**Kick-off: unattended sweeper for car parks and warehouses**

Our customers can't staff night and weekend sweeping. They need an autonomous commercial floor sweeper that clears dry litter and dust by itself. We plan 2,000 a year, at a works cost of €4,500 or less.

**Targets**
- Sweeps a path of at least 600 mm, right up to walls and kerbs.
- Takes anything from dust to a whole 66 mm drinks can, and blows no dust back out.
- Holds at least 30 litres and 20 kg (200 N) of litter.
- Passes an 800 mm doorway while sweeping, and is at most 1,000 mm long for goods lifts.
- Weighs at most 100 kg empty.
- Drives at 1 m/s or more, and climbs 7° ramps fully loaded.
- On level floors it stops short of stairs and loading edges from full speed, even at a friction of 0.3.
- Works an 8-hour shift of spot cleaning on one charge, at a mean of 190 W.
- IP54: dust, puddles, rain on open decks.
- Its warning light stands 1.0 to 1.3 m high, to be seen over car bonnets. The light's mounting withstands a 100 N push.
- A dead robot can be pulled away by hand, with 250 N on a grip at least 850 mm high.
- Cleaners change all brushes and the filter without tools.
- Gaps that close under power keep the 25 mm for fingers of ISO 13854.

**Must fit**
The customers' charging dock has two spring contacts, one above the other, at 194 and 229 mm from the floor. It gives 20 A. Allow 30 mm of sideways error and 4 mm of height error in docking.

**About us**
We are a sheet-metal and assembly shop for cleaning machines, and buy our mouldings. We have two welders and little money for welding fixtures, so hand fitting has to stay low.

---

**What the site and the shift ask for**

The loaded robot weighs about 106 kg. On a 7° ramp it needs 1,037 × sin 7° + 2% rolling drag = 147 N. The shift takes 190 × 8 = 1,520 Wh. The 66 mm can sets the gaps on the coarse litter's way.

**Design decisions**

1. **Reaching the wall.** A full-width roller can't reach a kerb, because its drive stands outside it: here the roller ends at x = 192 and its belt guard at 272. So a 384 mm roller collects what two 350 mm side brushes, 354 apart, feed to it. They sweep 704 mm.

2. **Casters inside the brushes.** A single front caster would stand in the litter's way. With 18 mm trail and a 64 mm wheel it sweeps a circle of about 103 mm, which leaves 23 mm each side in the 150 mm hood. So each side brush turns on a hollow spindle round a caster's strut. The brush ring's inner radius is 66; a 100 mm wheel would sweep 50 + 18 = 68 and hit it. The price is small wheels.

3. **Four wheels on an uneven floor.** Each caster strut slides 6 mm on a spring preloaded to 7 mm × 27.5 N/mm = 192 N, which just carries the nose. The strut's column is welded to the floor and to a torsion box on it.

4. **Traction without gearboxes.** Two rear hub motors steer by speed difference. The ramp asks 147 × 0.086 / 2 = 6.3 N m of each; they give 10 N m, 30 at peak. At 133 rpm the 172 mm tyre runs 1.2 m/s. Spring brakes hold without power. The shafts' flats sit in broached C45 hubs on the side plates.

5. **A roller drive that fits the width.** A coaxial 128 mm motor beside the roller makes 512 mm, but only 452 lies between the side plates. The motor therefore stands 158 mm above and drives by toothed belt: 1.1 × 34/15 = 2.5 N m at 772 rpm.

6. **A throat that seals at every height.** The roller head rises 50 mm and sinks 8. On a single pivot its rear face would tilt off the seal. Parallel links, 85 mm long, keep it upright; the gap to the bulkhead varies from 7 to 12.5 mm, and 14 mm foam fills it. Between bristles and roof 67.5 mm stay clear for the can. The actuator gives 300 N for a head of about 9 kg, and slots let the head ride up 15 mm.

7. **Brush lifts.** Worm gearmotors with 8 mm cranks lift each head under a finger of its arm. A 3 kg head asks about 0.3 N m of the 3 available. The brush drive gives 2.6 N m, or 15 N at the tips.

8. **Filter over the bin.** Behind the bin, the 170 mm filter would bring the length to 865 + 170 = 1,035. It lies on a sloping deck above the bin instead, with a fan on its clean side and a shaker. The bin slides out on two runners. With 120 N at its tip, 267 mm out, a 20 × 20 × 2 tube sees 32,000 / 725 = 44 MPa.

9. **Energy within 100 kg.** With the 5% of charge that is kept to release the brakes, the shift takes 1,520 / 0.95 = 1,600 Wh. Lead-acid at 35 Wh/kg would weigh 46 kg and bring the robot to 117. A LiFePO4 pack of 25.6 V, 60 Ah would last only 7.7 h; this one, of 63 Ah and 14.7 kg, holds 1,613 Wh. Its case can't grow, as only 3.5 mm are free between straps and tray; at some 300 Wh per litre, the cells take 5.4 of its 8.5 litres. It lies behind the nose and slides out forward.

10. **A frame that locates itself.** Sheet steel of 2 to 6 mm is laser-cut, with tabs in slots, so two welders need jigs mainly for tubes, guard hangers and the litter hood. A bolted frame would cost hand work at every joint.

11. **Covers.** Thermoformed shells need cheaper tools, but their posts and bosses would be bonded on by hand. The cost aim favours moulded PC-ABS, mostly 3 mm thick. Left and right brush heads are identical for the same reason.

12. **Beacon and handle.** The beacon ends at 1,143 mm on a 14 × 2 mm tube. A 100 N push at the light's top gives 100 × 691 / 199 = 347 MPa at the socket: too much for S235, so the pole is 42CrMo4, which yields at 900 once quenched and tempered. The handle folds onto the deck. Each latch nose bears on its tube with 125 / (6 × 1.5) = 14 MPa.

13. **Stopping.** Two drop sensors meet the floor 780 mm ahead of the casters. At a friction of 0.3, with about 43% of the weight on the braked wheels, the robot takes 0.12 + 1.44 / (2 × 1.27) = 0.69 m. Stop button, bin switch and roller-door switch open two contactors in series. The bumper's contact strip drops them too.

14. **Cables and water.** Electronics stand on a tray in a foam-sealed bay. Its leads end at a power board, three motor drivers and a computer; the beacon's lead runs inside its pole. The rooms below drain downward and hold sealed units.

**How the pieces are made**

- Frame, roller head, brackets: laser-cut and bent sheet, with sawn tubes; frame and head are welded and powder coated. Brush-arm pivots are drilled after welding.
- Covers: moulded with draft. Windows follow the pull or take a slide; awkward screw holes are drilled.
- Bin: moulded PP. Brush drums, gear cases, roller door, filter box: glass-filled nylon.
- Spindles, pinions, hubs, struts: turned, with hobbed teeth or broached slots where needed.
- Lidar cage, handle ears and knuckles: die-cast aluminium.
- Seals and skirts: mostly die-cut foam, felt and rubber.
- Bought: motors, casters, brushes, filter, fan, battery, drivers, computer, lidar, cameras, contactors, switches, screen, beacon.

**Order of assembly**

1. Weld and coat the frame; fit seals and contactors.
2. Build the roller head on the bench, hang it on its links, pin the actuator.
3. Fit hub motors, brush heads, lifts, casters, handle hinges and side panels.
4. Fit tail cover and filter box, then battery straps, the loaded tray and the top cover.
5. Fit turret, handle, pole and beacon; plug turret and beacon in through the screen's opening; fit the screen.
6. Slide in the battery, fit its stop, then the nose and doors.
7. Fit roller, side brushes, filter and bin last, as they are changed.

**Service without tools**

Brush halves hang on magnets. The filter has thumb screws. At home the roller overlaps the tyre by 13 mm in side view, so it is moved 15 mm forward and then drawn out past it.

**Check against the brief**

| Target | Verdict |
|---|---|
| Path 600 mm | met: 704; the tips reach 52 outside the body, to walls and kerbs |
| Can and dust | the can's way is 67.5 clear, only 1.5 to spare; picking up cans and holding back dust: to be tested |
| 30 L, 20 kg | about 35 L to the brim, useful filling to be tested; runners met, 44 MPa against 235 for S235; the bin and its welded grips under 200 N to be tested |
| 800 mm doorway, 1,000 long | met: 704 and about 865 over the bristles |
| 100 kg | met: 86 |
| 1 m/s, 7° | met: 1.2 m/s, 6.3 of 10 N m |
| Stop at edges | 0.69 m against 0.78 by estimate; to be tested |
| 8 h | missed as the pack ages: 5% of charge is kept to release the brakes, so 0.95 × 1,613 / 190 = 8.06 h; that is before any allowance for ageing, and a pack that has lost 1% of its capacity falls short; to serve until 80% is left, the usual end of life, it needs 1,600 / 0.8 = 2,000 Wh, or 6.7 litres of cells in the same case |
| IP54 | open: the upright seams need foam or a lip behind them, and the units over the open underside their own proof of IP54; then to be tested |
| Light 1.0–1.3 m, 100 N | met: 1.14 m, 347 of 900 MPa |
| Pull 250 N, grip 850 mm | height met: about 965; latches 14 MPa; 250 N on a level pull missed: only friction keeps the handle up, so a level pull folds it down and the pull has to run along the rails; the hinge needs a catch that locks the raised handle against 250 × 0.54 = 135 N m; at the stop pegs' radius of 18 mm that would be 3.7 kN in each ear, too much for a pin in its 5 mm wall, so the catch has to hold the handle further out; even then, with 200 N of litter about 0.145 m behind the axle, a level pull lifts the nose from (2 × 192 × 0.39 − 200 × 0.145) / 0.965 = 125 N, so harder pulls still have to follow the rails, where the arm is 0.415 m and the nose stays down up to about 121 / 0.415 = 290 N; full handle to be tested |
| Tool-free changes | met |
| ISO 13854 | missed: 27 mm stay open over the belt guard, but the gap between a side brush's rim and its guard closes to about 10 mm at full lift, and the drum, of radius 86, tips 6 mm forward to within 107 − 86 − 6 = 15 mm of the guard's inside; the guard's front and its inner hanger have to move outward as well as up until 25 mm stay open to both, which costs cover over the brush; about 16 mm further out the inner hanger runs into the crash stay, so it needs another place; the gear case also rises to about 7 mm under the side plate's lower edge, and that gap has to be opened or shut off from fingers too |
| Dock | position met: strips 76 × 12 at both heights reach 38 mm sideways for the 30, and 6 in height for the 4; their warming at 20 A to be tested |
| €4,500 | not costed; shared brush heads, self-locating frame and moulded covers serve it; parts, labour and the moulds' share at 2,000 a year have to be added up before release |

Weak spots: the casters take steps of only about 5 mm, so the customers must be asked how high their sills are; no answer is in yet. Non-stop sweeping at about 400 W lasts some 3.8 hours. The underside is open and the upright cover seams are plain gaps, which puts IP54 at risk until both are mended as the table says.

The model that follows doesn't have the handle's catch or the wider finger gaps yet. Both hold up its release, because people can get hurt without them. The seals behind the seams are still to be drawn too, and the 2,000 Wh pack has yet to replace the one of 63 Ah in the same case.

design.py (build123d, millimetres) builds the pieces and their assembly, and ends with product, the parts list, where each made piece names the folder of its shop programs. Part 1 of 7:

FILE: design.py
"""Autonomous floor sweeper, 840 x 600 x 675 mm. The nose points to -y, the robot's left is +x."""
import math
from bisect import bisect
from functools import cache
from itertools import accumulate

from build123d import *


CUT, KEEP = Mode.SUBTRACT, Mode.INTERSECT
SIDES = (1, -1)  # left, right


def sin(degrees):
    return math.sin(math.radians(degrees))


def cos(degrees):
    return math.cos(math.radians(degrees))


def tan(degrees):
    return math.tan(math.radians(degrees))


def on_x(x):
    """Sketch plane with the axes y, z; it faces +x."""
    return Plane.YZ.offset(x)


def on_y(y):
    """Sketch plane with the axes x, z; it faces the nose."""
    return Plane.XZ.offset(-y)


def on_z(z):
    return Plane.XY.offset(z)


def both(half):
    """A symmetric outline from its half at +u."""
    return [*half, *((-p[0], *p[1:]) for p in reversed(half) if p[0])]


def pairs(points):
    return [(side * p[0], *p[1:]) for p in points for side in SIDES]


def grid(u, v, at=(0, 0)):
    return [(at[0] + a * u / 2, at[1] + b * v / 2) for a in SIDES for b in SIDES]


def ring_of(diameter, count, start=0, at=(0, 0)):
    return [(at[0] + diameter / 2 * cos(start + 360 * k / count), at[1] + diameter / 2 * sin(start + 360 * k / count)) for k in range(count)]


def rect(u0, u1, v0, v1, radius=0):
    return [(u0, v0, radius), (u1, v0, radius), (u1, v1, radius), (u0, v1, radius)]


def centred(u, v, radius=0, at=(0, 0)):
    return rect(at[0] - u / 2, at[0] + u / 2, at[1] - v / 2, at[1] + v / 2, radius)


# ---------------------------------------------------------------- sizes: covers

WALL, DRAFT, PIN_DRAFT = 3, 1.5, 0.6  # moulded covers
SEAM = 1.5  # gap between two covers
BOSS_D, PILOT_D, HARD_PILOT_D = 8.5, 3.2, 3.7  # bosses for 4.2 mm thread-forming screws; the wider pilot is for glass-filled nylon
RIB, RIB_DEPTH, POST_D, INSERT_HOLE = 1.5, 9, 9.4, 5.6  # ribs at their tips; posts for M4 inserts
DECK_Z, SHELF_Z, SHELF_FRONT = 458, 413, 30
DECK_HALF, DECK_END = 228, 235

# Style lines of the nose, from the centre line round to the left, lowest first.
NOSE_LINES = [
    [(0, -379, 95), (90, -379, 95), (180, -379, 95), (235, -359, 95), (272, -312, 95), (286, -230, 95), (289, -150, 95), (292, -40, 95)],
    [(0, -379, 155), (90, -379, 155), (180, -379, 155), (235, -359, 157), (273, -312, 164), (288, -230, 180), (291, -150, 195), (294, -40, 212)],
    [(0, -344, 172), (90, -342, 173), (165, -335, 176), (214, -318, 181), (248, -285, 188), (265, -228, 201), (267, -150, 217), (270, -40, 238)],
    [(0, -354, 280), (90, -354, 280), (165, -351, 280), (213, -337, 274), (245, -294, 270), (260, -226, 270), (263, -150, 275), (266, -40, 280)],
    [(0, -347, 297), (90, -341, 299), (165, -327, 304), (208, -308, 310), (240, -275, 318), (257, -222, 322), (261, -150, 322), (264.5, -40, 322)],
    [(0, -296, 440), (90, -290, 440), (158, -277, 440), (199, -260, 440), (225, -240, 440), (243, -210, 440), (256, -150, 440), (262, -40, 440)]]
NOSE_BLENDS = (5, 4, 14, 5)
# Its side view, behind which the side panels begin.
NOSE_TOP = [(-76, 413.5), (-420, 417.5)]
NOSE_EDGE = [(-420, 120), (-300, 123), (-232, 142), (-227, 182), (-224, 203), (-199, 393, 36), (-76, 395), *NOSE_TOP]
FASCIA, FASCIA_DEPTH = both([(218, 190, 6), (216, 277, 30)]), 2
LIGHT_BAR, LIGHT_BAR_Y, LIGHT_SEAT_Y = both([(140, 249, 9), (149, 270, 2)]), -353.5, -342.5
DOCK_PAD, DOCK_Y = both([(56, 177, 12), (80, 244, 2)]), -352
CONTACT, CONTACT_Z, CONTACT_SCREWS = (76, 12, 5), (194, 229), 50
CORNER_FLOOR = Plane((186, -328, 224), x_dir=(1, 0.3, 0), z_dir=(0.3, -1, -0.17))
CORNER_POCKET, CORNER_WINDOW = rect(-21, 21, -29, 33, 8), rect(-19, 19, -26, 8, 3)
RECESS_FLOOR = Plane((0, -321.5, 357), x_dir=(1, 0, 0), z_dir=(0, -cos(19.6), sin(19.6)))
RECESS = centred(37, 110, 18.4)
EYE_AT, EYE_D, RANGER = (0, 35), 27, centred(26, 43, 4, (0, -25))
EYE_BARREL, WINDOW_PLAY = 24.4, 1.2  # each window goes in along the mould's pull
NOSE_SCREW = (-215, 355)
NOSE_LUGS, NOSE_LUG = (30, -30), (18, 3.2)  # they are screwed to the crash tube from below, so that the nose comes off by itself
SENSOR_SEAL, SEAL_LAND, NOSE_SEAM, NOSE_TAPE = (2, 1.4), 4, 0.7, 1  # foam round each window as cut and squeezed, and its width; the seam under the top cover and its foam tape
SENSOR_DEPTH, POD_DEPTH, SENSOR_FOOT = 20, 8, 10  # from the wall to the bracket behind a sensor; from a bend of the bracket to its screw
CAMERA_BRACKET, CORNER_BRACKET, POD_BRACKET = (-50, 54), (-24, 30), (-22, 8)  # from end to end on the sensors' backs
SENSOR_SCREWS, POD_SCREWS, POD_FEET = 18, 40, (32, 23)  # pitches of the sensors' tapped holes; pitch and reach of the pod bracket's screws
POD_FORK, POD_LEAD_DROP = (20, 28, 5), 17  # the gap in that bracket's foot; the camera's lead runs through its middle, so far behind the camera

# Style lines of the left flank, from the nose round the tail to the centre line, lowest first.
FLANK_LINES = [
    [(285, -260, 85), (285, -226, 85), (278, -140, 85), (271, -60, 85), (281, 30, 85), (291, 95, 85), (292, 135, 85), (292, 192, 85), (292, 287, 85), (291, 350, 85), (279, 400, 85), (243, 436, 85), (192, 450, 85), (95, 453, 85), (0, 454, 85)],
    [(288, -260, 174), (288, -226, 181), (280, -140, 195), (272, -60, 208), (280, 30, 185), (290, 95, 174), (292, 135, 218), (292, 192, 251), (292, 287, 282), (291, 350, 301), (279, 400, 316), (243, 436, 326), (192, 450, 330), (95, 453, 331), (0, 454, 331)],
    [(264, -260, 194), (265, -226, 201), (265, -140, 219), (265, -60, 237), (264, 30, 256), (263, 100, 270), (263, 140, 283), (262, 195, 302), (262, 270, 331), (260, 320, 350), (252, 354, 363), (228, 380, 369), (190, 390, 371), (95, 394, 372), (0, 395, 372)],
    [(252, -260, 322), (257, -226, 322), (261.5, -140, 322), (264, -60, 325), (263, 30, 335), (262, 100, 345), (262, 140, 352), (261, 195, 362), (260.5, 268, 380), (258, 316, 390), (249, 349, 395), (226, 374, 398), (190, 384, 399), (95, 388, 400), (0, 389, 400)],
    [(238, -260, 440), (244, -226, 440), (256.5, -140, 440), (261, -60, 440), (260, 30, 440), (260, 100, 440), (260, 140, 440), (259.5, 195, 440), (259, 266, 440), (256, 313, 440), (247, 345, 440), (224, 369, 440), (190, 379, 440), (95, 383, 440), (0, 384, 440)]]
FLANK_BLENDS = (5, 10, 20)
TAIL_SEAM_X = 205
AXLE_Y, TYRE_D, TYRE_X, ARCH_R = 150, 172, (234, 284), 96
AXLE_Z = TYRE_D / 2
RIM_AT, RIM_SLOPE = (192, 231), 17.5  # the seam over the bin: a point on it, and its rise
PANEL_EDGE = [(-230.5, 115), (-230.5, 142), (-225.5, 182), (-222.5, 203), (-197.7, 391.5, 34.5), (-14, 391.5), (-14, SHELF_Z), (470, SHELF_Z)]
BIN_SEAM = [(163, 170), (173, 225, 24)]
PANEL_FOOT = [(100, 150), (-64, 157)]
DOOR = [(-67, 130), (-40, 322, 12), (94, 322, 14), (98, 130)]
DOOR_FOOT = [(-80, 156), (-2, 160, 70), (48, 141, 50), (110, 141), (110, 100), (-80, 100)]
FLAP_Z = 263
POD_BASE = [(54, 407, 9), (222, 407, 24), (254, 335, 16), (163, 288, 26)]
POD_X, POD_HEIGHT, POD_DRAFT = 254, 42, 25
POD_ROOF = Plane((294, 132, 357), x_dir=(0, 52, -66), z_dir=(1, 0.25, 0.197))
POD_WINDOW, POD_DIMPLE, POD_BOSSES = centred(72, 18, 8.9), centred(8, 8, 3.9, (48, -9)), [(200, 380), (226, 346)]
LATCH_POCKET, LATCH_FLOOR_X = [(229, 320.5, 12), (300, 346, 12), (323, 288, 12), (248, 264, 14)], 243
PADDLE, PADDLE_PLATE = [(240, 315, 6), (296, 334, 6), (301, 319, 6), (245, 298, 6)], [(246, 304), (279, 316), (286, 292, 5), (254, 280, 5)]
PADDLE_POSTS, PADDLE_LIFT = [(256, 311), (284, 321)], 6
PANEL_BOSSES = [(-203, 205), (-170, 250), (-86, 176), (-120, 365), (40, 360), (120, 236), (290, 385), (335, 345)]
PANEL_RIBS = [[(-206, 134), *PANEL_BOSSES[:2], PANEL_BOSSES[3]], [(-220, 131), PANEL_BOSSES[2], (-62, 338)], [PANEL_BOSSES[0], PANEL_BOSSES[2], PANEL_BOSSES[1]],
              [(110, 187), PANEL_BOSSES[5], (108, 326), PANEL_BOSSES[4]], [(156, 192), PANEL_BOSSES[5], (222, 253)], [PANEL_BOSSES[6], PANEL_BOSSES[7], (352, 296)]]
GUTTERS = [[(44, 407), (-13, 405)], [(0, 358), (-104, 344)]]  # ribs that reach the side plate under the handle's hinge, and lead rain off ahead of the charge flap
DOOR_MAGNETS, FLAP_MAGNETS, MAGNET = [(-32, 182), (-30, 242), (83, 215)], [(78, 312), (-30, 276), (78, 273)], (10, 3)
MAGNET_PROUD = 1  # the magnets alone meet the side plate; the gate's vestige on the end of a boss stays clear of it
TAIL_BOSSES, TAIL_BEAM_Y, LOUVRES = pairs([(150, 399), (150, 375)]), 353, [(x, z) for x in (-88, 0, 88) for z in (381, 391, 401)]
TAIL_FOOT_Z, TAIL_FOOT, TAIL_RIBS = 350, [(190, 413), (95, 418)], (44, 134, 176)  # the beam's foot closes the room behind the louvres
# Out from the nose, down from its ledge: a thin foot, a web that bends, a face 10 proud of the foot
BUMPER_HOLLOW = [(10.8, -11), (3, -4), (3, -12)]
BUMPER = [(0, -1), (3, -1), (13, -10), (13, -31), (11.5, -33), (10.8, -33), (10.8, -19.5), (4.8, -23.5), (4.8, -21.5), (10.8, -17), *BUMPER_HOLLOW, (0, -12)]
BUMPER_STUDS, BUMPER_STUD = [(x, 147) for x in (-170, -85, 0, 85, 170)], (4, 5.4)  # barbs that are pulled through the nose: neck and head
CONTACT_STRIP, STRIP_LEAD = [(0, -13), (4.5, -13), (4.5, -31), (0, -31)], (205, 134)  # behind the bumper's lip
BUMPER_END = -238
GUARD_R, GUARD_SPAN, GUARD_SCREWS = 110, (-125, 2), [(-120, 109), (-6, 125)]  # angle round the brush, height
GUARD_EDGE = [(-360, 92), (-305, 92, 90), (-233, 114), (-233, 140), (-300, 121.5), (-360, 120)]

# The top cover: its plan at the crease, and the lines of its shoulder from the centre line round to the left.
CREASE_PLAN = [(0, -303.5), (90, -297), (159, -286), (201, -269), (228, -247), (245, -212), (257, -150), (262, -40)]
SHOULDER_LINES = [
    [(0, -345, 405), (45, -343, 405), (86, -328, 405), (125, -311, 405), (168, -303, 405), (212, -285, 405), (243, -257, 405), (260, -217, 405), (271, -150, 405), (276, -30, 405)],
    [(0, -303, 448), (45, -302, 447), (82, -298, 433), (120, -293, 421), (159, -286, 421), (201, -269, 421), (228, -247, 421), (245, -212, 421), (257, -150, 421), (262, -30, 421)],
    [(0, -268, 454), (45, -267, 453), (80, -264, 449), (114, -260, 446), (148, -252, 446), (183, -238, 446), (208, -217, 446), (225, -190, 446), (237, -140, 446), (244, -30, 446)],
    [(0, -196, 462), (42, -195, 463), (72, -192, 467), (100, -188, 470), (126, -184, 470), (152, -176, 470), (174, -163, 470), (192, -144, 470), (205, -112, 470), (214, -30, 470)]]
SHOULDER_BLENDS, SHOULDER_END = (12, 24), -78
DECK_PLAN = both([(125, -203), (182, -182), (208, -140), (219, -70), (219, -40)])
SHELF_PLAN = both([(256, SHELF_FRONT), (254, 376, 73), (0, 384)])
BROW_Z, BROW_SEAT_Y = 432, -297.5
BROW_WINDOW, BROW_GLASS, BROW_FACE_Y = centred(80, 13, 6.4, (0, BROW_Z)), centred(79, 12, 5.9), BROW_SEAT_Y
BROW_BOSSES, BROW_LUG_Z = pairs([(53, -284)]), 433
SHOULDER_LIGHT = [(250, -240), (233.5, -217, 5), (248, -152, 150), (252, -118, 5), (275, -92), (275, -240)]
SHELF_SCREWS = pairs([(120, 339)])
DECK_RIBS = [[(side * 148, -140), (side * 148, DECK_END - 2)] for side in SIDES] + [[(1 - DECK_HALF, y), (DECK_HALF - 1, y)] for y in (-66, 44)]
SCREEN, SCREEN_Y = (270, 170, 4.5), 136
HATCH, SCREEN_SCREWS = centred(238, 146, 4, (0, SCREEN_Y)), grid(258, 100, (0, SCREEN_Y))  # with the screen lifted out, the fuses and the upper plugs are in reach
SCREEN_SEAL, SEAL_GROOVE, SCREEN_SEAT = 3, 2, 2.8  # foam as cut, and the bezel's groove for it; the bezel under a screw's head
SCREEN_HOLE = (3.8, 6.6)  # hole and counterbore for M3, wide enough for the scatter of the top cover's shrinkage
STOP_AT, STOP_HOLE = (-191, 161), 22.4
SOUND_HOLES = [(133, -52), (202, -52), (172, 13)]
POLE_AT, POLE_D, POLE_HOLE = (210, 88), 14, 20

# The turret: level sections (half width, front, back, z).
LIDAR_Y = -121
TURRET_FOOT, TURRET_NECK = (110, -228, 12, DECK_Z), (82, -196, -43, 526)
CAGE_SKIRT, CAGE_WAIST, CAGE_TOP, CAP_TOP = (81, -197, -44, 526.5), (74, -193, -49, 540), (68.5, -189.5, -52.5, 661), (67.5, -188.5, -53.5, 675)
CAGE_WALL, CAGE_WINDOW_Z, CAGE_FRONT_HALF, CAGE_SIDE_HALF = 3.5, (542, 634), (61, 57), (48, 45)
POST_ANGLE, POST_FOOT_R, LIDAR_DECK_Z, LIDAR_Z = 39, 70, 535, 539
CAP_WELL, CAP_BOSSES = 56, pairs([(46, LIDAR_Y)])
ROOF_HOLES, CORE_DRAFT = (5, 40.5), 3  # cored in the cage's roof for the cap's screws and the ceiling camera, at their wide ends
TURRET_WAY, TURRET_STUDS = centred(70, 70, 20, (0, -112)), grid(114, 40, (0, LIDAR_Y))
STUD_BOSS, STUD_SLEEVE, SLEEVE_FLANGE = 10, (6, 4.3), (9, 1)  # a steel sleeve in each boss under the lidar's deck takes the screw's preload off the plastic: outside and bore; its sunk flange
UPSTAND, CHIMNEY, CHIMNEY_SEAL = 8, (40, 532.2), 4  # they keep rain from the cable ways: height; bore and top; foam as cut
SPRUE_AT, SPRUE_D = (0, -30), 7  # the stub of the top cover's sprue, under the turret
LAMP_LEAD_Z = 506
LAMP_NOTCH = [(-250, 467), (-196, 474, 40), (-163, 486, 16), (-160, 545), (-250, 545)]
TURRET_SCREWS = pairs([(80, -186), (73, -12)])
LAMP, LAMP_Y, LAMP_Z, LAMP_PITCH, LAMP_STUDS = (146, 36, 38), -218, 500, 46, pairs([(36, -177)])
LIDAR_D, LIDAR_FOOT, LIDAR_HEIGHT, LIDAR_SCREWS = 98, 21, 100, ring_of(70, 3, 90, (0, LIDAR_Y))
LIDAR_LID = 90
LIDAR_SEAL = (46, 30)
RAIN_PAD, CAMERA_LEAD = (63, 58, 11), (58 * cos(POST_ANGLE), LIDAR_Y + 58 * sin(POST_ANGLE))

# The bin.
BIN_WALL, BIN_DRAFT, BIN_FLOOR, BIN_FRONT, BIN_NOSE_HALF = 3.5, 1, 43, 112, 188
BIN_PLAN = both([(292, RIM_AT[0] + 4, 5), (292, 452, 100)])
BIN_FLUSH_Z, BIN_CHAMFER = 270, (10, 17)
BIN_WING_Y = (158, 204)
BIN_WING = [(288.6, 160), *((BIN_PLAN[0][0] + (z - BIN_FLUSH_Z) * tan(BIN_DRAFT), z) for z in (160, 345)), (286.9, 345)]
BIN_GRIP = [(272, 177, 5), (344, 186, 5), (344, 227, 5), (272, 204, 5)]
BIN_WAIST = [(271, 163, 5), (460, 172), (460, 262), (268, 205, 6)]
RIM = Plane((0, *RIM_AT), x_dir=(1, 0, 0), z_dir=(0, -sin(RIM_SLOPE), cos(RIM_SLOPE)))
INLET_HALF, INLET_Z = 170, 96
RUNNER_X, RUNNER, RUNNER_TOP, RUNNER_END, CROSS_TUBE = 110, 20, 65, 400, 25


# ---------------------------------------------------------------- sizes: frame

SIDE_X, PLATE, SHEET = 226, 3, 2  # inner face of the side plates; the two usual thicknesses of the frame's steel
SIDE_OUT, SIDE_TOP = SIDE_X + PLATE, 408
FLOOR_Z, FLOOR_T, FLOOR_FRONT, FLOOR_BACK, FLOOR_TAB, FLOOR_LIP = 182, 4, -318, -108, 140, 100
BULKHEAD_Y, FRAME_BOTTOM = 105, RUNNER_TOP - CROSS_TUBE
TRAY_Z, TRAY_SCREWS, TAB = 385, grid(426, 190, (0, -60)), 6
TRAY_TOP = TRAY_Z + PLATE
BRIDGE_Z, BRIDGE_HALF, BRIDGE_Y, BRIDGE_SCREWS = 440, 100, (-200, 6), grid(230, 160, (0, -97))
SEAL, SEAL_FREE = 3, 5  # foam between the bin's rim and the filter deck: squeezed, and as cut
FILTER_DECK = RIM.offset(SEAL + SHEET)
AXLE_D, AXLE_BOSS, AXLE_BOLTS, AXLE_FLATS = 16, (50, 10), ring_of(36, 4, 45), 14
AXLE_THREAD, AXLE_NUT, AXLE_END = 14, (21, 7), 19  # M14 x 1.5; its nut across flats and high; the shaft beyond the side plate
AXLE_STEP = 1 - PLATE - AXLE_BOSS[1]  # where the flats end and the thread begins
SOCKET_AT, SWITCH_AT, SOCKET_D, SOCKET_DEPTH = (-27, 306), (82, 293), 16, 18  # charging socket and main switch under the charge flap; the brake release is behind the right door
FINGER_GAP, BULKHEAD_WAYS = 27, pairs([(162, 326)])  # over the belt guard at full lift, where ISO 13854 asks for 25
WHEEL_LEAD, FLOOR_LEAD, POD_LEAD, LEAD_HOLES = (211, 125), (161, -281), (130, 345), (18, 18, 26, 10)
WELD_NUTS, NUT_COLLAR = {4: (9, 3.5), 5: (10, 4), 6: (11, 5), 8: (14, 6.5)}, 0.6  # DIN 929: across flats, height
NUT_HOLE = {4: 6, 5: 7, 6: 8, 8: 10.5}  # the sheet's hole, which centres the nut by its collar
# Each cut piece is located by tabs in slots before it is welded; the tubes and the guards' hangers lie in the welding jig.
TAB_PLAY, TENON = 0.2, 14
FLOOR_TABS, BULKHEAD_TABS, DECK_TAB, TAIL_TAB = [(-270, -245), (-165, -140)], [(165, 190), (352, 377)], (140, 170), (382, 398)
LIFT_TABS, STAY_TAB, BOX_TAB = [(-238, -218), (-160, -140)], (-302, -290), (196, 214)
STOP_Y, STOP_SCREWS = -278.6, pairs([(60, -296)])  # rear face of the battery's stop
CRASH_TUBE, CRASH_AT, CRASH_STAY_X = (20, 380), (-360, 137), 104  # steel behind the bumper: side and length
# The drop sensors look out under the bumper and meet the floor 780 ahead of the casters, in the wheels' tracks. From 1.2 m/s, with 0.1 s of delay and only the rear wheels braked,
# the robot stops in 420 on a dry floor and in 690 at a friction of 0.3. No echo counts as a drop. The depth sensors in the nose's corners watch the same tracks.
DROP_ROOT, DROP_WING, DROP_AT, DROP_SPLAY, DROP_DIP = (26, -250), 60, (42, 130), 15, 10  # the bracket's bend, its wing, the sensor's place on it; degrees outward and down
DROP_SENSOR, DROP_SCREWS = (30, 20, 13), [(-8, 0), (8, 0)]
GUARD_SWITCH, SWITCH_SCREWS, BIN_SWITCH = (34, 16, 9), (13, 27), (197.1, 205)  # from the plunger's tip to the far end, width, thickness
LATCH_FRONT, LATCH_WIDTH = BIN_PLAN[0][1] + BIN_WALL + 1.2, 15

# ---------------------------------------------------------------- sizes: side brushes

BRUSH_AT, BRUSH_TILT = (177, -236, 66), 1.5  # middle of the rim; it is tipped forward, by about 5 degrees once it is let down to sweep
BRUSH_R, RIM_R, DRUM_R, DRUM_HEIGHT, TUFTS, TUFT_DROP = 175, 100, 86, 32.5, 44, 57.5
BRUSH_STUDS, STUD, BRUSH_MAGNET, DRUM_SCREWS, DRUM_THREAD = ring_of(151, 6, 30), 6, (12, 5), ring_of(72, 3, 90), 10.5
MODULE, SPINDLE_TEETH, PINION_TEETH, GEAR_Z, FACE = 1.5, 64, 20, 39, 10
GEAR_CENTRES = MODULE * (SPINDLE_TEETH + PINION_TEETH) / 2
SPINDLE_BORE, BRUSH_BEARING, BRUSH_BEARING_Z = 40, (50, 65, 7), 52  # bearings 6810, with C3 clearance since both rings are pressed
ARM_Z, ARM_HALF, ARM_PIVOT, PIVOT_HOLE, ARM_FINGER = 66, 44, (114, 84), 8.2, (26, 92)
HOUSING_SCREWS, BRUSH_MOTOR_SCREWS = ring_of(75, 4, 45), ring_of(35, 4, 45, (0, GEAR_CENTRES))
HOUSING_DOWELS, DOWEL_SEAT, HOUSING_R, MOTOR_PILOT = ring_of(75, 2, 90), 3.98, 42, 22  # the dowel by the pinion stands in a reamed hole of the arm and fixes the gears' centres
DOWEL_SLOT = (4.2, 6, 2.09)  # the far dowel stands in a slot that points to the near one
CASE_Z, CASE_WALL, CASE_ROOMS, HUB_SEAL_R = (37, 50), 2.5, (51.8, 22.8), 40.5  # the gear case: rim and shoulder, radii round wheel and pinion
CASE_SCREWS, CASE_EAR, GEAR_SEAL = pairs([(23.5, 50.5)]), (0, -60, 3), 1.5
LIFT_PLATE_X, CRANK_R, CRANK_SWING, CRANK_PIN = 113, 8, 90, 5
# The crank swings between its dead centres: at the top the front tips are 26 clear, at -40 degrees the outer tips are pressed 2, and the rest is for wear.
WORM_SCREWS, WORM_BOX = grid(40, 24, (-4, 0)), 22
CASTER_Y, CASTER_HEIGHT, CASTER_WHEEL, CASTER_TRAIL = -237, 80, (64, 34), 18  # a caster stands inside each brush
# Each caster is sprung on a strut, so that all four wheels stay loaded on an uneven floor. The strut's column is held by the floor and by a torsion box on it.
COLUMN_D, COLUMN_WALL, COLUMN_Z, COLUMN_SEAT, COLUMN_BOX = 28, 4.5, (136, 236), (20, 13), (156, 54, 228)  # the box: inner end, width, top
STRUT_D, STRUT_TRAVEL, STRUT_PIN, STRUT_PIN_Z = 18, 6, 6, 204
STRUT_WAY_Z = STRUT_PIN_Z + STRUT_TRAVEL / 2 - COLUMN_Z[0]  # the column's cross hole, in which the pin travels
STRUT_SPRING, SPRING_Z = (25.5, 3.2, 3.5, 36), (106, COLUMN_Z[0] - 1)  # outside, wire, coils, free length: 27.5 N/mm; its 192 N just carry the nose, which sets the ride height
SILL_Z = 137  # lower edge of the side plates over the brushes


ROLLER_Y, ROLLER_R, ROLLER_HALF, ROLLER_SHIFT = 26, 55, 192, 15  # off its dog, it is moved so far forward to pass the tyre
ROLLER_Z, TUNNEL_HALF = ROLLER_R + 0.5, 200
TUNNEL_OUT = TUNNEL_HALF + PLATE
TUNNEL_BACK, BACK_SILL, BACK_TOP, SKIRT_SCREWS, SKIRT_Z = 93, 105, 255, (-160, 0, 160), 26
TUNNEL, TUNNEL_TABS, BACK_TAB = [(TUNNEL_BACK, 180), (-16, 180), (-49, 147), (-49, 26)], [(-6, 14), (60, 80)], (50, 80)
# Coarse litter comes in between the side brushes, into a hood as wide as the gap between their rims. Its flap swings right up without touching the roller,
# and from there to the bin the way is 67 or more clear of the bristles' tips, so that a can passes.
HOOD, HOOD_HALF, HOOD_TAB = [(-10, 180), (-38, 180), (-106, 112), (-106, 78)], 75, (88, 102)
SKIRT_FOOT, CLAMP, FRONT_CLAMP, SIDE_CLAMP = 3, 12, (112, 80), (30, 18)  # the skirts meet the floor at working depth; their clamp bars: width, then length and pitch
FRONT_SKIRT_X, CHEEK_SCREWS = (HOOD_HALF + PLATE, TUNNEL_HALF - 2), [(-62, 48), (-90, 48)]
DRIVE_CLAMPS, DOOR_CLAMPS = [(-24, 27), (75, 27)], [(-12, 31), (46, 31)]
ROLLER_SIDE = [(-43, 20, 3), (98, 20, 5), (98, 184), (60, 250, 10), (-8, 250, 6), (-36, 232, 8), (-52, 176), (-52, 31, 5)]
BELT_PITCH, BIG_TEETH, SMALL_TEETH, BELT_CENTRES, BELT_X = 5, 34, 15, 158, (229, 245)  # HTD 440-5M-15
ROLLER_MOTOR_Z, BELT_SETTING = ROLLER_Z + BELT_CENTRES, 3  # the motor slides in slots to tension the belt
ROLLER_BEARING, IDLER_BEARING, BEARINGS_END, DOG_X = (15, 35, 15.9), (15, 35, 11), 215, 176  # bearings 3202 and 6202
HOUSING_END, ROLLER_GROOVE, ROLLER_CLIP = 220, (37, 1.6), (31.2, 1.4)  # a DIN 472 groove behind the 3202, and the bore and thickness of its spiral ring
IDLER_PLAY = 3  # the 6202 slides so far on its stub, since the roller's nylon core grows with heat and damp
ROLLER_LINER = (41, 12, 1)  # outside, length, depth of its groove
ROLLER_HOUSING_SCREWS, ROLLER_MOTOR_SCREWS = ring_of(53, 4, 45, (ROLLER_Y, ROLLER_Z)), ring_of(70, 4, 45, (ROLLER_Y, ROLLER_MOTOR_Z))
BELT_GUARD, BELT_GUARD_TABS = (68, 21, 248), [(-16, 40), (68, 40), (68, 130)]  # width, bottom, top
BELT_GUARD_FACE = [(190, 10), (272, 10), (272, 126), (251, 147), (251, 260), (190, 260)]
BELT_GUARD_BEVEL = [(50, 190), (50, 248), (18, 280)]  # half of the plan that bevels its upright edges: across, outward
DOOR_EDGE, DOOR_T = [(-48, 22, 4), (74, 22, 4), (85, 48, 10), (85, 75, 10), (54, 116, 10), (-12, 116, 10), (-48, 80, 8)], 4
DOOR_LEVERS, LEVER_TURNS = [(76, 104), (87, 31), (-37, 104)], [(180, 90), (180, -90), (90, 90)]  # where each lever points when shut, and its turn to open
DOOR_SWITCH, DOOR_SWITCH_AT, DOOR_MAGNET, DOOR_MAGNET_T = (30, 16, 7), (24, 126), (24, 103), 5  # a reed switch over the door, which never touches it; the magnet's poles lie along the reed
LINK_PIVOTS, LINK_PINS, LINK_X, LINK_BUSH, ROLLER_LIFT = [(-100, 156), (-100, 246)], [(-18, 135), (-18, 225)], 213, 10, 50
ROLLER_SINK, THROAT_SEAL = 8, (14, 14)  # 3 to press the bristles on the floor and 5 for their wear; foam between tunnel and bulkhead: as cut, and its width
LINK_LENGTH = math.dist(LINK_PIVOTS[0], LINK_PINS[0])
LINK_DROP = math.degrees(math.asin((LINK_PIVOTS[0][1] - LINK_PINS[0][1]) / LINK_LENGTH))
LUG_REACH, ROLLER_FLOAT, ACTUATOR_X, ACTUATOR_TOP = 30, 15, -60, 375  # the head hangs in slots, so that it rides up over a bump
ACTUATOR_Y, ACTUATOR_FOOT = BULKHEAD_Y - LUG_REACH, TUNNEL[0][1] + ROLLER_FLOAT + 9
PIVOT_SHANK, PIVOT_THREAD, PIVOT_HEAD = (6, 20), (5, 9.5), (10, 4.5)  # both eyes of the actuator turn on the plain shanks of shoulder screws: diameters and lengths

# ---------------------------------------------------------------- sizes: dust filter, on the filter deck

FILTER, FILTER_AT, BOX_HEIGHT, BOX_FLANGE = (300, 170, 45), (0, 95), 66, (400, 210)
FILTER_WAY, FILTER_SCREWS = centred(346, 176, 5, FILTER_AT), grid(326, 90, FILTER_AT)
BOX_LIFT, BOX_SEAL, FILTER_GAP, FILTER_SEAL, MOUNT = 4, 6, 3.5, 5, (14, 9, 10)  # each foam seal squeezed and as cut; the rubber mounts
SHAKER_AXIS, SHAKER_WEIGHT = 29, (32, 22, 10)  # diameter, length, offset: 137 N at 3000 rpm
BOX_SCREWS, FAN_AT, SHAKER_AT = grid(382, 110, FILTER_AT), (20, 95), (-112, 95)
FAN_OUTLET, FAN_DUCT, DUCT_SQUEEZE = (47, 76, 24), (46, 50, 5, 7), 1.5  # the middle of its mouth; the duct's width, height, wall and corners
FAN_SCREWS, SHAKER_SCREWS = [(FAN_AT[0] + 78 * cos(a), FAN_AT[1] + 78 * sin(a)) for a in (140, 220, 330)], [(SHAKER_AT[0] - 8, SHAKER_AT[1] + k * 23) for k in SIDES]

# ---------------------------------------------------------------- sizes: handle and beacon

HINGE, HINGE_SWING, EAR_R, EAR_OUT, TRUNNION = (-45, 426), 55, 28, 35, 16
EAR_BOLTS, PEG_R, PEG_D, PEG_ANGLES = pairs([(14, -54)]), 18, 8, (0, 90, 180, 270)
HUB_RECESS, DISC_SPRING = (23.6, 6), 1.15  # for the friction washers; the disc spring as set
RAIL, RAIL_X, RAIL_Z, RAIL_Y, RAIL_SCREWS = (28, 36, 2), 246, 437, (-16, 323), (-2, 16)
KNUCKLE = (RAIL[0] - 2 * RAIL[2] - 0.4, RAIL[1] - 2 * RAIL[2] - 0.4, 28)  # width, height, end of its plug
TUBE, TUBE_Y, SLIDER_END, HANDLE_TRAVEL = (20, 28, 1.5), (36, 327), 54, 236
BLOCK_Y, BAR_Y, BAR_D, BAR_BORE = (266, 326), 296, 16, 12
STOP_PIN_Y = SLIDER_END + HANDLE_TRAVEL + 2
RELEASE_X, RELEASE_LENGTH, RELEASE_TRAVEL, SPRING_HALF = 90, 76, 6, 50
GRIP = [*both([(260, TUBE_Y[1]), (260, 359, 27), (0, 386, 1200)]), *both([(232, TUBE_Y[1]), (232, 335), (0, 357, 1200)])[::-1]]
GRIP_Z = (420, 455)
POLE_Z, POLE_THREAD = (405, 976), 14  # M14 x 1 at both ends
SOCKET_Z, POLE_SEAT_Z, POLE_SOCKET_D, STAY_Z = (335, 452), 422, 22, 339
POLE_FOOT = [(72, DECK_Z), (144, DECK_Z), (112, 473), (72, 473)]
BEACON_FLANGE, BEACON_Z, BEACON_D, BEACON_SCREWS = (958, 982), (987, 1046, 1143), 89, ring_of(62, 3, 90)

# ---------------------------------------------------------------- sizes: supply and controls

BATTERY, BATTERY_Y, STRAP_Y, STRAP_SCREW_X = (280, 160, 190), -198, (-255, -138), 149  # 25.6 V, 63 Ah
BATTERY_PLUG = (-75, 124)  # on its front. With the nose and the stop off and the straps eased, the pack slides out forward
PAD, PAD_FREE = 3.5, 5  # foam under the straps: squeezed, and as cut
COMPUTER, COMPUTER_Y = (170, 120, 40), -125
ANTENNA, ANTENNA_AT = (60, 16, 1), (186, 208)  # for Wi-Fi and 4G, under the top cover's rear corners, 45 clear of the frame's steel
DRIVER, DRIVERS = (75, 100, 30), [(168, -130), (-168, -130), (-168, 0)]
CONTACTOR, CONTACTORS, CONTACTOR_FEET = (40, 50), [(30, 335), (76, 335)], [(0, -26), (0, 26)]  # on the bulkhead
BOARD, BOARD_Y, BOARD_POST = (240, 92, 1.6), 59, 8
BOARD_SCREWS = [(x, v * (BOARD[1] / 2 - 4.5)) for x in (4.5 - BOARD[0] / 2, 0, BOARD[0] / 2 - 4.5) for v in SIDES]
SPEAKER_AT, SPEAKER_WAY = (180, 0), 54  # it sounds down through the tray, and its cone closes the hole
BAY_SEAL, BAY_SEAL_Y = [(225, 438), (200, 447), (170, 454), (130, 457)], (-212, -202)  # a foam wall on the tray, squeezed by the top cover
BAY_LEADS = {"plus": (94, 402), "minus": (88.5, 410), "lights": (-92, 402), "camera": (34, 402), "ranger": (-34, 402), "brow": (20, 408), "left": (60, 402), "right": (-60, 402)}
SMALL_WAY, SMALL_WAYS = centred(36, 22, 8), [(168, -50), (-201, -65)]
LARGE_WAY, LARGE_WAYS = centred(48, 30, 8), [(150, 76), (-150, 80), (0, -28)]
TERMINALS = {"drives": (-36, -37), "minus": (-16, -37), "plus": (16, -37), "feed": (34, -37), "computer": (57, -39.5)}
PLUGS = {"brush driver": (-107, -17), "roller driver": (-85, -17), "wheel driver": (-61, -17), "dock": (78, -39), "socket": (100, -39),
         "lights": (-104, -40), "bumper": (-94, -40), "bin switch": (-84, -40), "door switch": (-74, -40), "release": (-61, -40),
         "right lift": (-102, 40), "actuator": (-85, 40), "left lift": (-68, 40), "shaker": (-54.5, 40), "brakes": (-45, 40), "contactors": (-30.5, 40), "stop": (-13, 40),
         "switch": (11, 40), "can": (23, 40), "screen": (34, 40), "turret": (49, 40), "shoulders": (64, 40), "drop": (76, 40), "beacon": (88, 40), "speaker": (98, 40)}


# ---------------------------------------------------------------- sketches and surfaces that many pieces use

def corners(points, grow=0.0):
    """The corners (u, v, radius) of an outline, anticlockwise and moved outward by grow."""
    if sum(a[0] * b[1] - b[0] * a[1] for a, b in zip(points, [*points[1:], points[0]])) < 0:
        points = points[::-1]
    out = []
    for k, p in enumerate(points):
        here = Vector(*p[:2])
        a, b = (here - Vector(*points[k - 1][:2])).normalized(), (Vector(*points[(k + 1) % len(points)][:2]) - here).normalized()
        here += Vector(a.Y + b.Y, -a.X - b.X) * (grow / (1 + a.dot(b)))
        out.append((here.X, here.Y, max(p[2] + math.copysign(1, a.cross(b).Z) * grow, 0.4) if len(p) > 2 and p[2] else 0))
    return out


def outline(points, plane=Plane.XY, grow=0.0):
    """A sketch of straight lines through the corners (u, v) or (u, v, radius)."""
    points, bends, edges = corners(points, grow), [], []
    for k, (u, v, radius) in enumerate(points):
        here = Vector(u, v)
        a, b = (Vector(*points[k - 1][:2]) - here).normalized(), (Vector(*points[(k + 1) % len(points)][:2]) - here).normalized()
        half = a.get_angle(b) / 2
        bends.append([here + a * (radius / tan(half)), here + (a + b).normalized() * (radius / sin(half) - radius), here + b * (radius / tan(half))] if radius else [here])
    for bend, after in zip(bends, [*bends[1:], bends[0]]):
        edges += [Edge.make_three_point_arc(*bend)] if len(bend) > 1 else []
        edges += [Edge.make_line(bend[-1], after[0])] if (bend[-1] - after[0]).length > 1e-5 else []
    return plane * Face(Wire(edges))


def discs(spots, diameter, plane=Plane.XY):
    return [plane * Face(Wire.make_circle(diameter / 2, Plane((*spot[:2], 0)))) for spot in spots]


def drafted(points, plane, depth, draft=DRAFT, grow=0.0):
    """A prism on an outline that narrows by the draft angle as it leaves the plane."""
    return Solid.make_loft([outline(points, plane, grow).outer_wire(), outline(points, plane.offset(depth), grow - abs(depth) * tan(draft)).outer_wire()], ruled=True)


def tapered(points, plane, start, end, draft=DRAFT, grow=0.0):
    """The same from one offset of the plane to another, true to the outline in the plane itself."""
    return drafted(points, plane.offset(start), end - start, draft, grow + math.copysign(1, start - end) * start * tan(draft))


def cones(spots, diameter, plane, depth, draft=PIN_DRAFT):
    """Bosses or core pins that narrow as they leave the plane."""
    return [Solid.make_cone(diameter / 2, diameter / 2 - abs(depth) * tan(draft), abs(depth), Plane(plane.from_local_coords(spot[:2]), z_dir=plane.z_dir * math.copysign(1, depth))) for spot in spots]

def ribs(lines, plane, depth, tip=RIB):
    """Ribs along the lines, with their tips in the plane; they thicken toward the wall that they stand on."""
    out = []
    for start, end in ((Vector(*a), Vector(*b)) for line in lines for a, b in zip(line, line[1:])):
        aside = Vector((start - end).Y, (end - start).X).normalized() * (tip / 2)
        out.append(drafted([tuple(p)[:2] for p in (start - aside, end - aside, end + aside, start + aside)], plane, depth, -0.5))
    return out


def slots(tabs, plane=Plane.XY):
    """The slots for tabs of these outlines."""
    return [outline(tab, plane, TAB_PLAY / 2) for tab in tabs]


def block(x0, x1, y0, y1, z0, z1):
    return Solid.make_box(abs(x1 - x0), abs(y1 - y0), abs(z1 - z0), Plane((min(x0, x1), min(y0, y1), min(z0, z1))))


def bevelled(profile):
    """The corners of a half section (radius, z), with those that are given as (radius, z, chamfer) cut off."""
    out = []
    for k, p in enumerate(profile):
        here = Vector(*p[:2])
        out += [tuple(here + (Vector(*other[:2]) - here).normalized() * p[2])[:2] for other in (profile[k - 1], profile[(k + 1) % len(profile)])] if len(p) > 2 else [p]
    return out


def turned(profile):
    """The sketch of a half section, to revolve about z."""
    return outline(bevelled(profile), Plane.XZ)


def facing(at, way, x_dir=None):
    """The place whose z axis points that way."""
    return Plane(at, x_dir=x_dir, z_dir=way).location


PITCH = {3: 0.5, 4: 0.7, 5: 0.8, 6: 1, 8: 1.25, 12: 1.75}


def blind_thread(place, size, depth):
    """A tapped hole that goes in along -z of the place, with the run-out of its core drill."""
    core, end = (size - PITCH[size]) / 2, depth + 3 * PITCH[size]
    return place * Solid.revolve(turned([(0, 1), (size / 2, 1), (size / 2, -depth), (core, -depth), (core, -end), (0, -end - core * tan(31))]), 360, Axis.Z)


def folded(path, thickness, plane):
    """The section of a strip bent at an inner radius of one thickness; the path is its face on the right of the way."""
    near, far = [], []
    for k, p in enumerate(path):
        a = (Vector(*path[max(k, 1)]) - Vector(*path[max(k, 1) - 1])).normalized()
        b = (Vector(*path[k + 1]) - Vector(*p)).normalized() if k + 1 < len(path) else a
        inner = Vector(*p) + Vector(-a.Y - b.Y, a.X + b.X) * (thickness / (1 + a.dot(b)))
        radii = (0, 0) if k in (0, len(path) - 1) else (2 * thickness, thickness) if a.cross(b).Z > 0 else (thickness, 2 * thickness)
        near.append((*p, radii[0]))
        far.append((inner.X, inner.Y, radii[1]))
    return outline(near + far[::-1], plane)


def gear_outline(module, teeth, backlash, plane):
    """Involute teeth of 20 degrees, the first on +u."""
    pitch, edges = module * teeth / 2, []
    base, tip, root = pitch * cos(20), pitch + module, pitch - 1.25 * module
    involute = lambda r: math.degrees(math.tan(a := math.acos(min(base / r, 1))) - a)
    half = lambda r: math.degrees((math.pi * module / 2 - backlash) / (2 * pitch)) + involute(pitch) - involute(r)
    at = lambda r, a: Vector(r * cos(a), r * sin(a))
    radii = [root + (tip - root) * k / 5 for k in range(6)]
    for mid in (360 * k / teeth for k in range(teeth)):
        edges.append(Edge.make_spline([at(r, mid - half(r)) for r in radii]))
        edges.append(Edge.make_three_point_arc(at(tip, mid - half(tip)), at(tip, mid), at(tip, mid + half(tip))))
        edges.append(Edge.make_spline([at(r, mid + half(r)) for r in reversed(radii)]))
        edges.append(Edge.make_three_point_arc(at(root, mid + half(root)), at(root, mid + 180 / teeth), at(root, mid + 360 / teeth - half(root))))
    return plane * Face(Wire(edges))


def stations(lines, step=20):
    """Sections at even steps across style lines, on curves that pass through the lines' points and never overshoot them."""
    keys = [[c for line in lines for c in line[k]] for k in range(len(lines[0]))]
    gaps = [sum(math.dist(line[k], line[k + 1]) for line in lines) / len(lines) for k in range(len(keys) - 1)]
    rates = [[(v - u) / h for u, v in zip(a, b)] for a, b, h in zip(keys, keys[1:], gaps)]
    slopes = [rates[0], *([2 * p * q / (p + q) if p * q > 0 else 0 for p, q in zip(a, b)] for a, b in zip(rates, rates[1:])), rates[-1]]
    run, out = [0, *accumulate(gaps)], []
    count = 2 * round(run[-1] / step / 2)
    for s in (run[-1] * i / count for i in range(count + 1)):
        k = min(bisect(run, s), len(gaps)) - 1
        t, h = (s - run[k]) / gaps[k], gaps[k]
        row = [(1 + 2 * t) * (1 - t) ** 2 * a + t * (1 - t) ** 2 * h * p + t * t * (3 - 2 * t) * b + t * t * (t - 1) * h * q for a, b, p, q in zip(keys[k], keys[k + 1], slopes[k], slopes[k + 1])]
        out.append([Vector(*row[j:j + 3]) for j in range(0, len(row), 3)])
    return out


def sunk(rows, depth):
    """The same sections, moved into the body square to its surface."""
    out = []
    for i, row in enumerate(rows):
        out.append([])
        for j, point in enumerate(row):
            along = rows[min(i + 1, len(rows) - 1)][j] - rows[max(i - 1, 0)][j]
            a, b = ((row[k + 1] - row[k]).cross(along).normalized() for k in (max(j - 1, 0), min(j, len(row) - 2)))
            out[-1].append(point + (a + b) * (depth / (1 + a.dot(b))))
    return out


def sculpted(rows, blends, back):
    """The body behind a surface that is lofted through the sections; each crease is rounded over its blend."""
    wires = []
    for row in rows:
        poles = [row[0], row[0] + (row[1] - row[0]) * 0.3]
        for before, point, after, blend in zip(row, row[1:], row[2:], blends):
            reach = [(other - point) * (1 / math.hypot((other - point).length / blend, 2.2)) for other in (before, after)]
            poles += [point + reach[0], point, point + reach[1]]
        poles += [row[-1] + (row[-2] - row[-1]) * 0.3, row[-1]]
        wires.append(Wire([Edge.make_bspline(poles, [0] * 3 + list(range(len(poles) - 2)) + [len(poles) - 3] * 3, 3)]))
    return Solid.extrude(Shell.make_loft(wires).face(), Vector(back))


def across(lines):
    """Style lines from the right side through the centre to the left, given from the centre outward."""
    return [[(-x, y, z) for x, y, z in line[:0:-1]] + line for line in lines]


def squircle(section, fullness, grow=0.0, rise=0.0):
    """A level section (half width, front, back, z) between a circle and a square."""
    half_width, front, back, z, points = section[0] + grow, section[1] - grow, section[2] + grow, section[3] + rise, []
    for a in range(0, 360, 15):
        r = (abs(cos(a)) ** fullness + abs(sin(a)) ** fullness) ** (-1 / fullness)
        points.append((half_width * r * cos(a), (front + back) / 2 + (back - front) / 2 * r * sin(a), z))
    return Wire([Edge.make_spline(points, periodic=True, parameters=list(range(len(points) + 1)))])


def left_and_right(shape):
    return [shape, shape.mirror(Plane.YZ)]


def along(face, way, start, end):
    """A prism on a sketch that runs in a direction of its own, such as a mould's pull."""
    return Solid.extrude(face.translate(Vector(way) * start), Vector(way) * (end - start))


def common(skin, flesh, side=1):
    with BuildPart() as piece:
        add(skin)
        add(flesh, mode=KEEP)
        if side < 0:
            mirror(about=Plane.YZ, mode=Mode.REPLACE)
    return piece.part


# ---------------------------------------------------------------- covers
# A cover is what its skin (the outside) and its flesh (all that the mould's core leaves free) have in common.

def rim_z(y):
    return RIM_AT[1] + (y - RIM_AT[0]) * tan(RIM_SLOPE)


@cache
def nose_body(depth=0):
    return sculpted(sunk(stations(across(NOSE_LINES)), depth), NOSE_BLENDS, (0, 450, 0))


@cache
def flank_body(depth=0):
    return sculpted(sunk(stations([line[:13] for line in FLANK_LINES]), depth), FLANK_BLENDS, (-200, 0, 0))


@cache
def tail_body(depth=0):
    lines = [line[::-1] for line in across([line[:9:-1] for line in FLANK_LINES])]
    return sculpted(sunk(stations(lines), depth), FLANK_BLENDS, (0, -200, 0))


def nose_outside(depth):
    """The nose with its dock pad, corner pockets and camera recess, so far under the surface."""
    with BuildPart() as nose:
        add(nose_body(depth))
        add(tapered(FASCIA, on_y(-340), -45, 20, -12, depth * 0.9).cut(nose_body(depth + FASCIA_DEPTH)), mode=CUT)
        add(drafted(DOCK_PAD, on_y(DOCK_Y + depth), -18, -30, -depth * 0.55))
        add(left_and_right(drafted(CORNER_POCKET, CORNER_FLOOR.offset(-depth), 22, -26, depth * 0.65)), mode=CUT)
        add(drafted(RECESS, RECESS_FLOOR.offset(-depth), 12, -45, depth * 0.4), mode=CUT)
    return nose.part


def sensor_back(face, spot=(0, 0)):
    """The plane of a bracket behind a window of the nose; its y runs the way in which the face leans back."""
    return Plane(face.from_local_coords((*spot, -WALL - SENSOR_DEPTH)), x_dir=Vector(0, 1, 0).cross(face.z_dir), z_dir=face.z_dir)


def sensor_lean(back):
    return back.z_dir.get_angle(Vector(0, -1, 0))


def bracket_path(back, span, foot):
    """A bracket lies on the sensor's back, and its two feet are bent square to the pull of the nose's mould."""
    (low, high), lean = span, sensor_lean(back)
    return [(high + foot * cos(lean), foot * sin(lean)), (high, 0), (low, 0), (low - foot * cos(lean), -foot * sin(lean))]


def bracket_feet(back, span):
    """Where its screws enter their bosses."""
    return [back.from_local_coords((0, *spot)) for spot in bracket_path(back, span, SENSOR_FOOT)[::3]]


LUG_SEAT, LUG_SCREWS = CRASH_AT[1] - CRASH_TUBE[0] / 2 - NOSE_LUG[1], [(x, CRASH_AT[0]) for x in NOSE_LUGS]
CAMERA_BACK, CORNER_BACK = sensor_back(RECESS_FLOOR), sensor_back(CORNER_FLOOR, (0, (CORNER_WINDOW[0][1] + CORNER_WINDOW[2][1]) / 2))


def sensor_bosses():
    return bracket_feet(CAMERA_BACK, CAMERA_BRACKET) + [Vector(side * foot.X, foot.Y, foot.Z) for side in SIDES for foot in bracket_feet(CORNER_BACK, CORNER_BRACKET)]


@cache
def nose_mould():
    lug = rect(SIDE_OUT, SIDE_OUT + 3, NOSE_SCREW[1] - 11, NOSE_SCREW[1] + 11)
    with BuildPart() as flesh:
        extrude(outline(NOSE_EDGE, on_x(0)), 320, both=True)
        add(room := nose_outside(WALL), mode=CUT)
        for x, y, z in sensor_bosses():
            add(cones([(x, z)], BOSS_D + 0.6, on_y(y - 40), -40))
            add(cored(room, [(x, z)], PILOT_D + 0.1, on_y(y)), mode=CUT)
        extrude(discs([STRIP_LEAD], 5, on_y(NOSE_LINES[0][0][1])), -12, mode=CUT)
        add(drafted(LIGHT_BAR, on_y(LIGHT_SEAT_Y), 12, -3, 3))  # seat of the light bar
        add([drafted(rect(x - NOSE_LUG[0] / 2, x + NOSE_LUG[0] / 2, LUG_SEAT, LUG_SEAT + NOSE_LUG[1]), on_y(CRASH_AT[0] + 8), 28, -0.5, -0.1) for x in NOSE_LUGS])
        extrude(discs(BUMPER_STUDS, BUMPER_STUD[0] + 0.2, on_y(NOSE_LINES[0][0][1])), WALL + 1, both=True, mode=CUT)
        add(left_and_right(drafted(lug, on_y(NOSE_SCREW[0] + 10), 85, -0.5, -0.18)))
        add(drafted(LIGHT_BAR, on_y(LIGHT_SEAT_Y), 16, 1, 0.4), mode=CUT)
        add(left_and_right(along(outline(CORNER_WINDOW, CORNER_FLOOR), (0, 1, 0), -1, 5)), mode=CUT)
        add([along(face, (0, 1, 0), -1, 5) for face in (outline(RANGER, RECESS_FLOOR), *discs([EYE_AT], EYE_D, RECESS_FLOOR))], mode=CUT)
        for z in CONTACT_Z:
            extrude(discs(pairs([(CONTACT_SCREWS / 2, z)]), 4.5, on_y(DOCK_Y)), 5, both=True, mode=CUT)
    return nose_outside(0), flesh.part


def make_nose():
    with BuildPart() as nose:
        add(common(*nose_mould()))
        for side in SIDES:  # drilled: the way to the screw, and its hole in the lug
            extrude(discs([NOSE_SCREW], 9, on_x(side * (SIDE_OUT + 8))), side * 30, mode=CUT)
            extrude(discs([NOSE_SCREW], 4.5, on_x(side * SIDE_OUT)), 5, both=True, mode=CUT)
        extrude(discs(LUG_SCREWS, 5.5, on_z(LUG_SEAT)), 5, both=True, mode=CUT)  # drilled
    return nose.part


def post_slot(spot, width):
    return rect(spot[0] - width / 2, spot[0] + width / 2, spot[1] - width / 2, spot[1] + width / 2 + PADDLE_LIFT, width / 2 - 0.01)


def cored(room, spots, diameter, plane, way=1, draft=0.5):
    """Core pins that reach from the plane to the level of the wall round the room."""
    pins = []
    for spot in spots:
        axis = Axis(plane.from_local_coords(spot), plane.z_dir * way)
        reach = max((point - axis.position).dot(axis.direction) for point, _ in room.find_intersection_points(axis))
        pins += cones([spot], diameter, plane, way * (reach + 0.4), draft)
    return pins


def wheel_arch(grow=0.0):
    return Solid.make_cone(ARCH_R + grow + 1, ARCH_R + grow - 0.3, 100, Plane((210, AXLE_Y, AXLE_Z), z_dir=(1, 0, 0)))


@cache
def panel_mould(pocket):
    """A side panel, drawn at the left; the left one has the pocket of the bin latch."""
    edge = [*PANEL_EDGE, (470, rim_z(470) + SEAM * 0.9), *((y - SEAM, z + SEAM * 0.6, *r) for y, z, *r in BIN_SEAM[::-1]), *PANEL_FOOT]
    with BuildPart() as skin:
        add(flank_body())
        if pocket:
            add(drafted(LATCH_POCKET, on_x(LATCH_FLOOR_X), 60, -3, -1.5), mode=CUT)
    with BuildPart() as flesh:
        add(tapered(edge, on_x(265), 40, TAIL_SEAM_X + SEAM / 2 - 265, PIN_DRAFT))
        add(flank_body(WALL), mode=CUT)
        add([rib.cut(flank_body(WALL + RIB_DEPTH)) for rib in ribs(PANEL_RIBS, on_x(245), 55, RIB - 0.2)] + ribs(GUTTERS, on_x(SIDE_OUT + 0.3), 45))
        if pocket:
            add(drafted(LATCH_POCKET, on_x(LATCH_FLOOR_X - WALL), 60, -3, WALL - 1.8))
            extrude([outline(post_slot(spot, 10), on_x(LATCH_FLOOR_X)) for spot in PADDLE_POSTS], 4, both=True, mode=CUT)
        add([tapered(DOOR, on_x(265), 45, -30, -PIN_DRAFT, SEAM / 2), tapered(POD_BASE, on_x(260), 20, -10, -DRAFT, -0.8), wheel_arch()], mode=CUT)
        add(cones(PANEL_BOSSES, POST_D, on_x(SIDE_OUT), 60, -0.5))
        add(cored(flank_body(WALL), PANEL_BOSSES, INSERT_HOLE, on_x(SIDE_OUT)), mode=CUT)
    return skin.part, flesh.part


def make_left_panel():
    return common(*panel_mould(True))


def make_right_panel():
    return common(*panel_mould(False), -1)


@cache
def door_mould(low, high):
    """The part of the side opening between two heights, with a boss for each magnet."""
    magnets = [spot for spot in DOOR_MAGNETS + FLAP_MAGNETS if low < spot[1] < high]
    with BuildPart() as flesh:
        add(tapered(DOOR, on_x(265), 45, -30, PIN_DRAFT, -SEAM / 2))
        add(tapered(rect(-100, 120, low + SEAM / 2, high - SEAM / 2), on_x(265), 45, -30, PIN_DRAFT), mode=KEEP)
        add([tapered(DOOR_FOOT, on_x(275), 40, -45, -PIN_DRAFT), wheel_arch(), flank_body(WALL)], mode=CUT)
        add(cones(magnets, MAGNET[0] + 5.5, on_x(SIDE_OUT + MAGNET_PROUD), 60, -PIN_DRAFT))
        add(cored(flank_body(WALL), magnets, MAGNET[0] - 0.6, on_x(SIDE_OUT), draft=PIN_DRAFT), mode=CUT)
        add(cones(magnets, MAGNET[0] + 0.2, on_x(SIDE_OUT), MAGNET[1], 1), mode=CUT)
    return flank_body(), flesh.part


def make_left_door():
    return common(*door_mould(100, FLAP_Z))


def make_charge_flap():
    return common(*door_mould(FLAP_Z, 340))


def make_right_door():
    return common(*door_mould(100, 340), -1)


@cache
def tail_mould():
    with BuildPart() as flesh:
        add(tapered(rect(SEAM / 2 - TAIL_SEAM_X, TAIL_SEAM_X - SEAM / 2, rim_z(455) + SEAM, SHELF_Z), on_y(420), -45, 60, PIN_DRAFT))
        add(tail_body(WALL), mode=CUT)
        spans = [[(side * x, z) for z in span] for x in TAIL_RIBS for side in SIDES for span in ((rim_z(455) + 8, TAIL_FOOT_Z - SHEET - 1), (TAIL_FOOT_Z + 1, SHELF_Z - WALL - 3))]
        add([rib.cut(tail_body(WALL + RIB_DEPTH)) for rib in ribs(spans, on_y(365), -95, RIB - 0.4)])  # they take the foot of the tail beam between them
        add([tapered(centred(76, 5, 2.4, spot), on_y(390), -15, 15, -DRAFT) for spot in LOUVRES], mode=CUT)
        add(cones(TAIL_BOSSES, BOSS_D + 0.8, on_y(TAIL_BEAM_Y + 40), 40))
        add(cored(tail_body(WALL), TAIL_BOSSES, PILOT_D + 0.1, on_y(TAIL_BEAM_Y), -1), mode=CUT)
    return tail_body(), flesh.part


def make_tail_cover():
    return common(*tail_mould())


def pod_body(depth):
    """A wedge on the flank whose steep face looks forward and down."""
    grow = -depth / cos(POD_DRAFT)
    top = [(u, v, 6 - depth) for u, v, _ in corners(POD_BASE, grow - POD_HEIGHT * tan(POD_DRAFT))]
    with BuildPart() as pod:
        add(Solid.make_loft([outline(POD_BASE, on_x(POD_X - 4), grow + 4 * tan(POD_DRAFT)).outer_wire(), outline(top, on_x(POD_X + POD_HEIGHT)).outer_wire()], ruled=True))
        split(bisect_by=POD_ROOF.offset(-depth), keep=Keep.BOTTOM)
    return pod.part


def pod_inward():
    (y0, z0, _), (y1, z1, _) = POD_BASE[0], POD_BASE[3]
    return Vector(0, z0 - z1, y1 - y0).normalized()


def pod_face():
    """The outside of the pod's steep face, at the middle of its window."""
    a, b = (Vector(POD_X, *POD_BASE[k][:2]) for k in (0, 3))
    way, inward = (b - a).normalized(), pod_inward()
    up = Vector(cos(POD_DRAFT), 0, 0) + inward * sin(POD_DRAFT)
    return Plane(a + (b - a) * 0.53 + up * 26, x_dir=way, z_dir=Vector(sin(POD_DRAFT), 0, 0) - inward * cos(POD_DRAFT))


def pod_back():
    return pod_face().offset(-WALL - POD_DEPTH)


def pod_foot(reach, across=0):
    """A point on the foot of the camera's bracket, in the plane of the camera's back."""
    return across, POD_BRACKET[0] + reach * sin(POD_DRAFT), -reach * cos(POD_DRAFT)


def pod_feet():
    return [pod_foot(POD_FEET[1], side * POD_FEET[0] / 2) for side in SIDES]


@cache
def pod_mould():
    slide = Compound([along(outline(mark, pod_face()), -pod_inward(), -depth / cos(POD_DRAFT), 70) for mark, depth in ((POD_WINDOW, WALL), (POD_DIMPLE, 1))])
    with BuildPart() as flesh:
        add(block(POD_X, 320, 0, 300, 250, 450))
        add([pod_body(WALL), *slide.solids()], mode=CUT)
        add(cones(POD_BOSSES, BOSS_D + 1.8, on_x(SIDE_OUT + 55), -55))
        add(cored(pod_body(WALL), POD_BOSSES, 4, on_x(SIDE_OUT)), mode=CUT)
        for x, y, z in map(pod_back().from_local_coords, pod_feet()):
            add(cones([(y, z)], BOSS_D + 0.4, on_x(x + SHEET + 40), -40))
            add(cored(pod_body(WALL), [(y, z)], PILOT_D + 0.1, on_x(x + SHEET)), mode=CUT)
    return pod_body(0) + block(SIDE_OUT - 30, POD_X, 0, 300, 250, 450), flesh.part, slide


def make_left_pod():
    return common(*pod_mould()[:2])


def make_right_pod():
    return common(*pod_mould()[:2], -1)
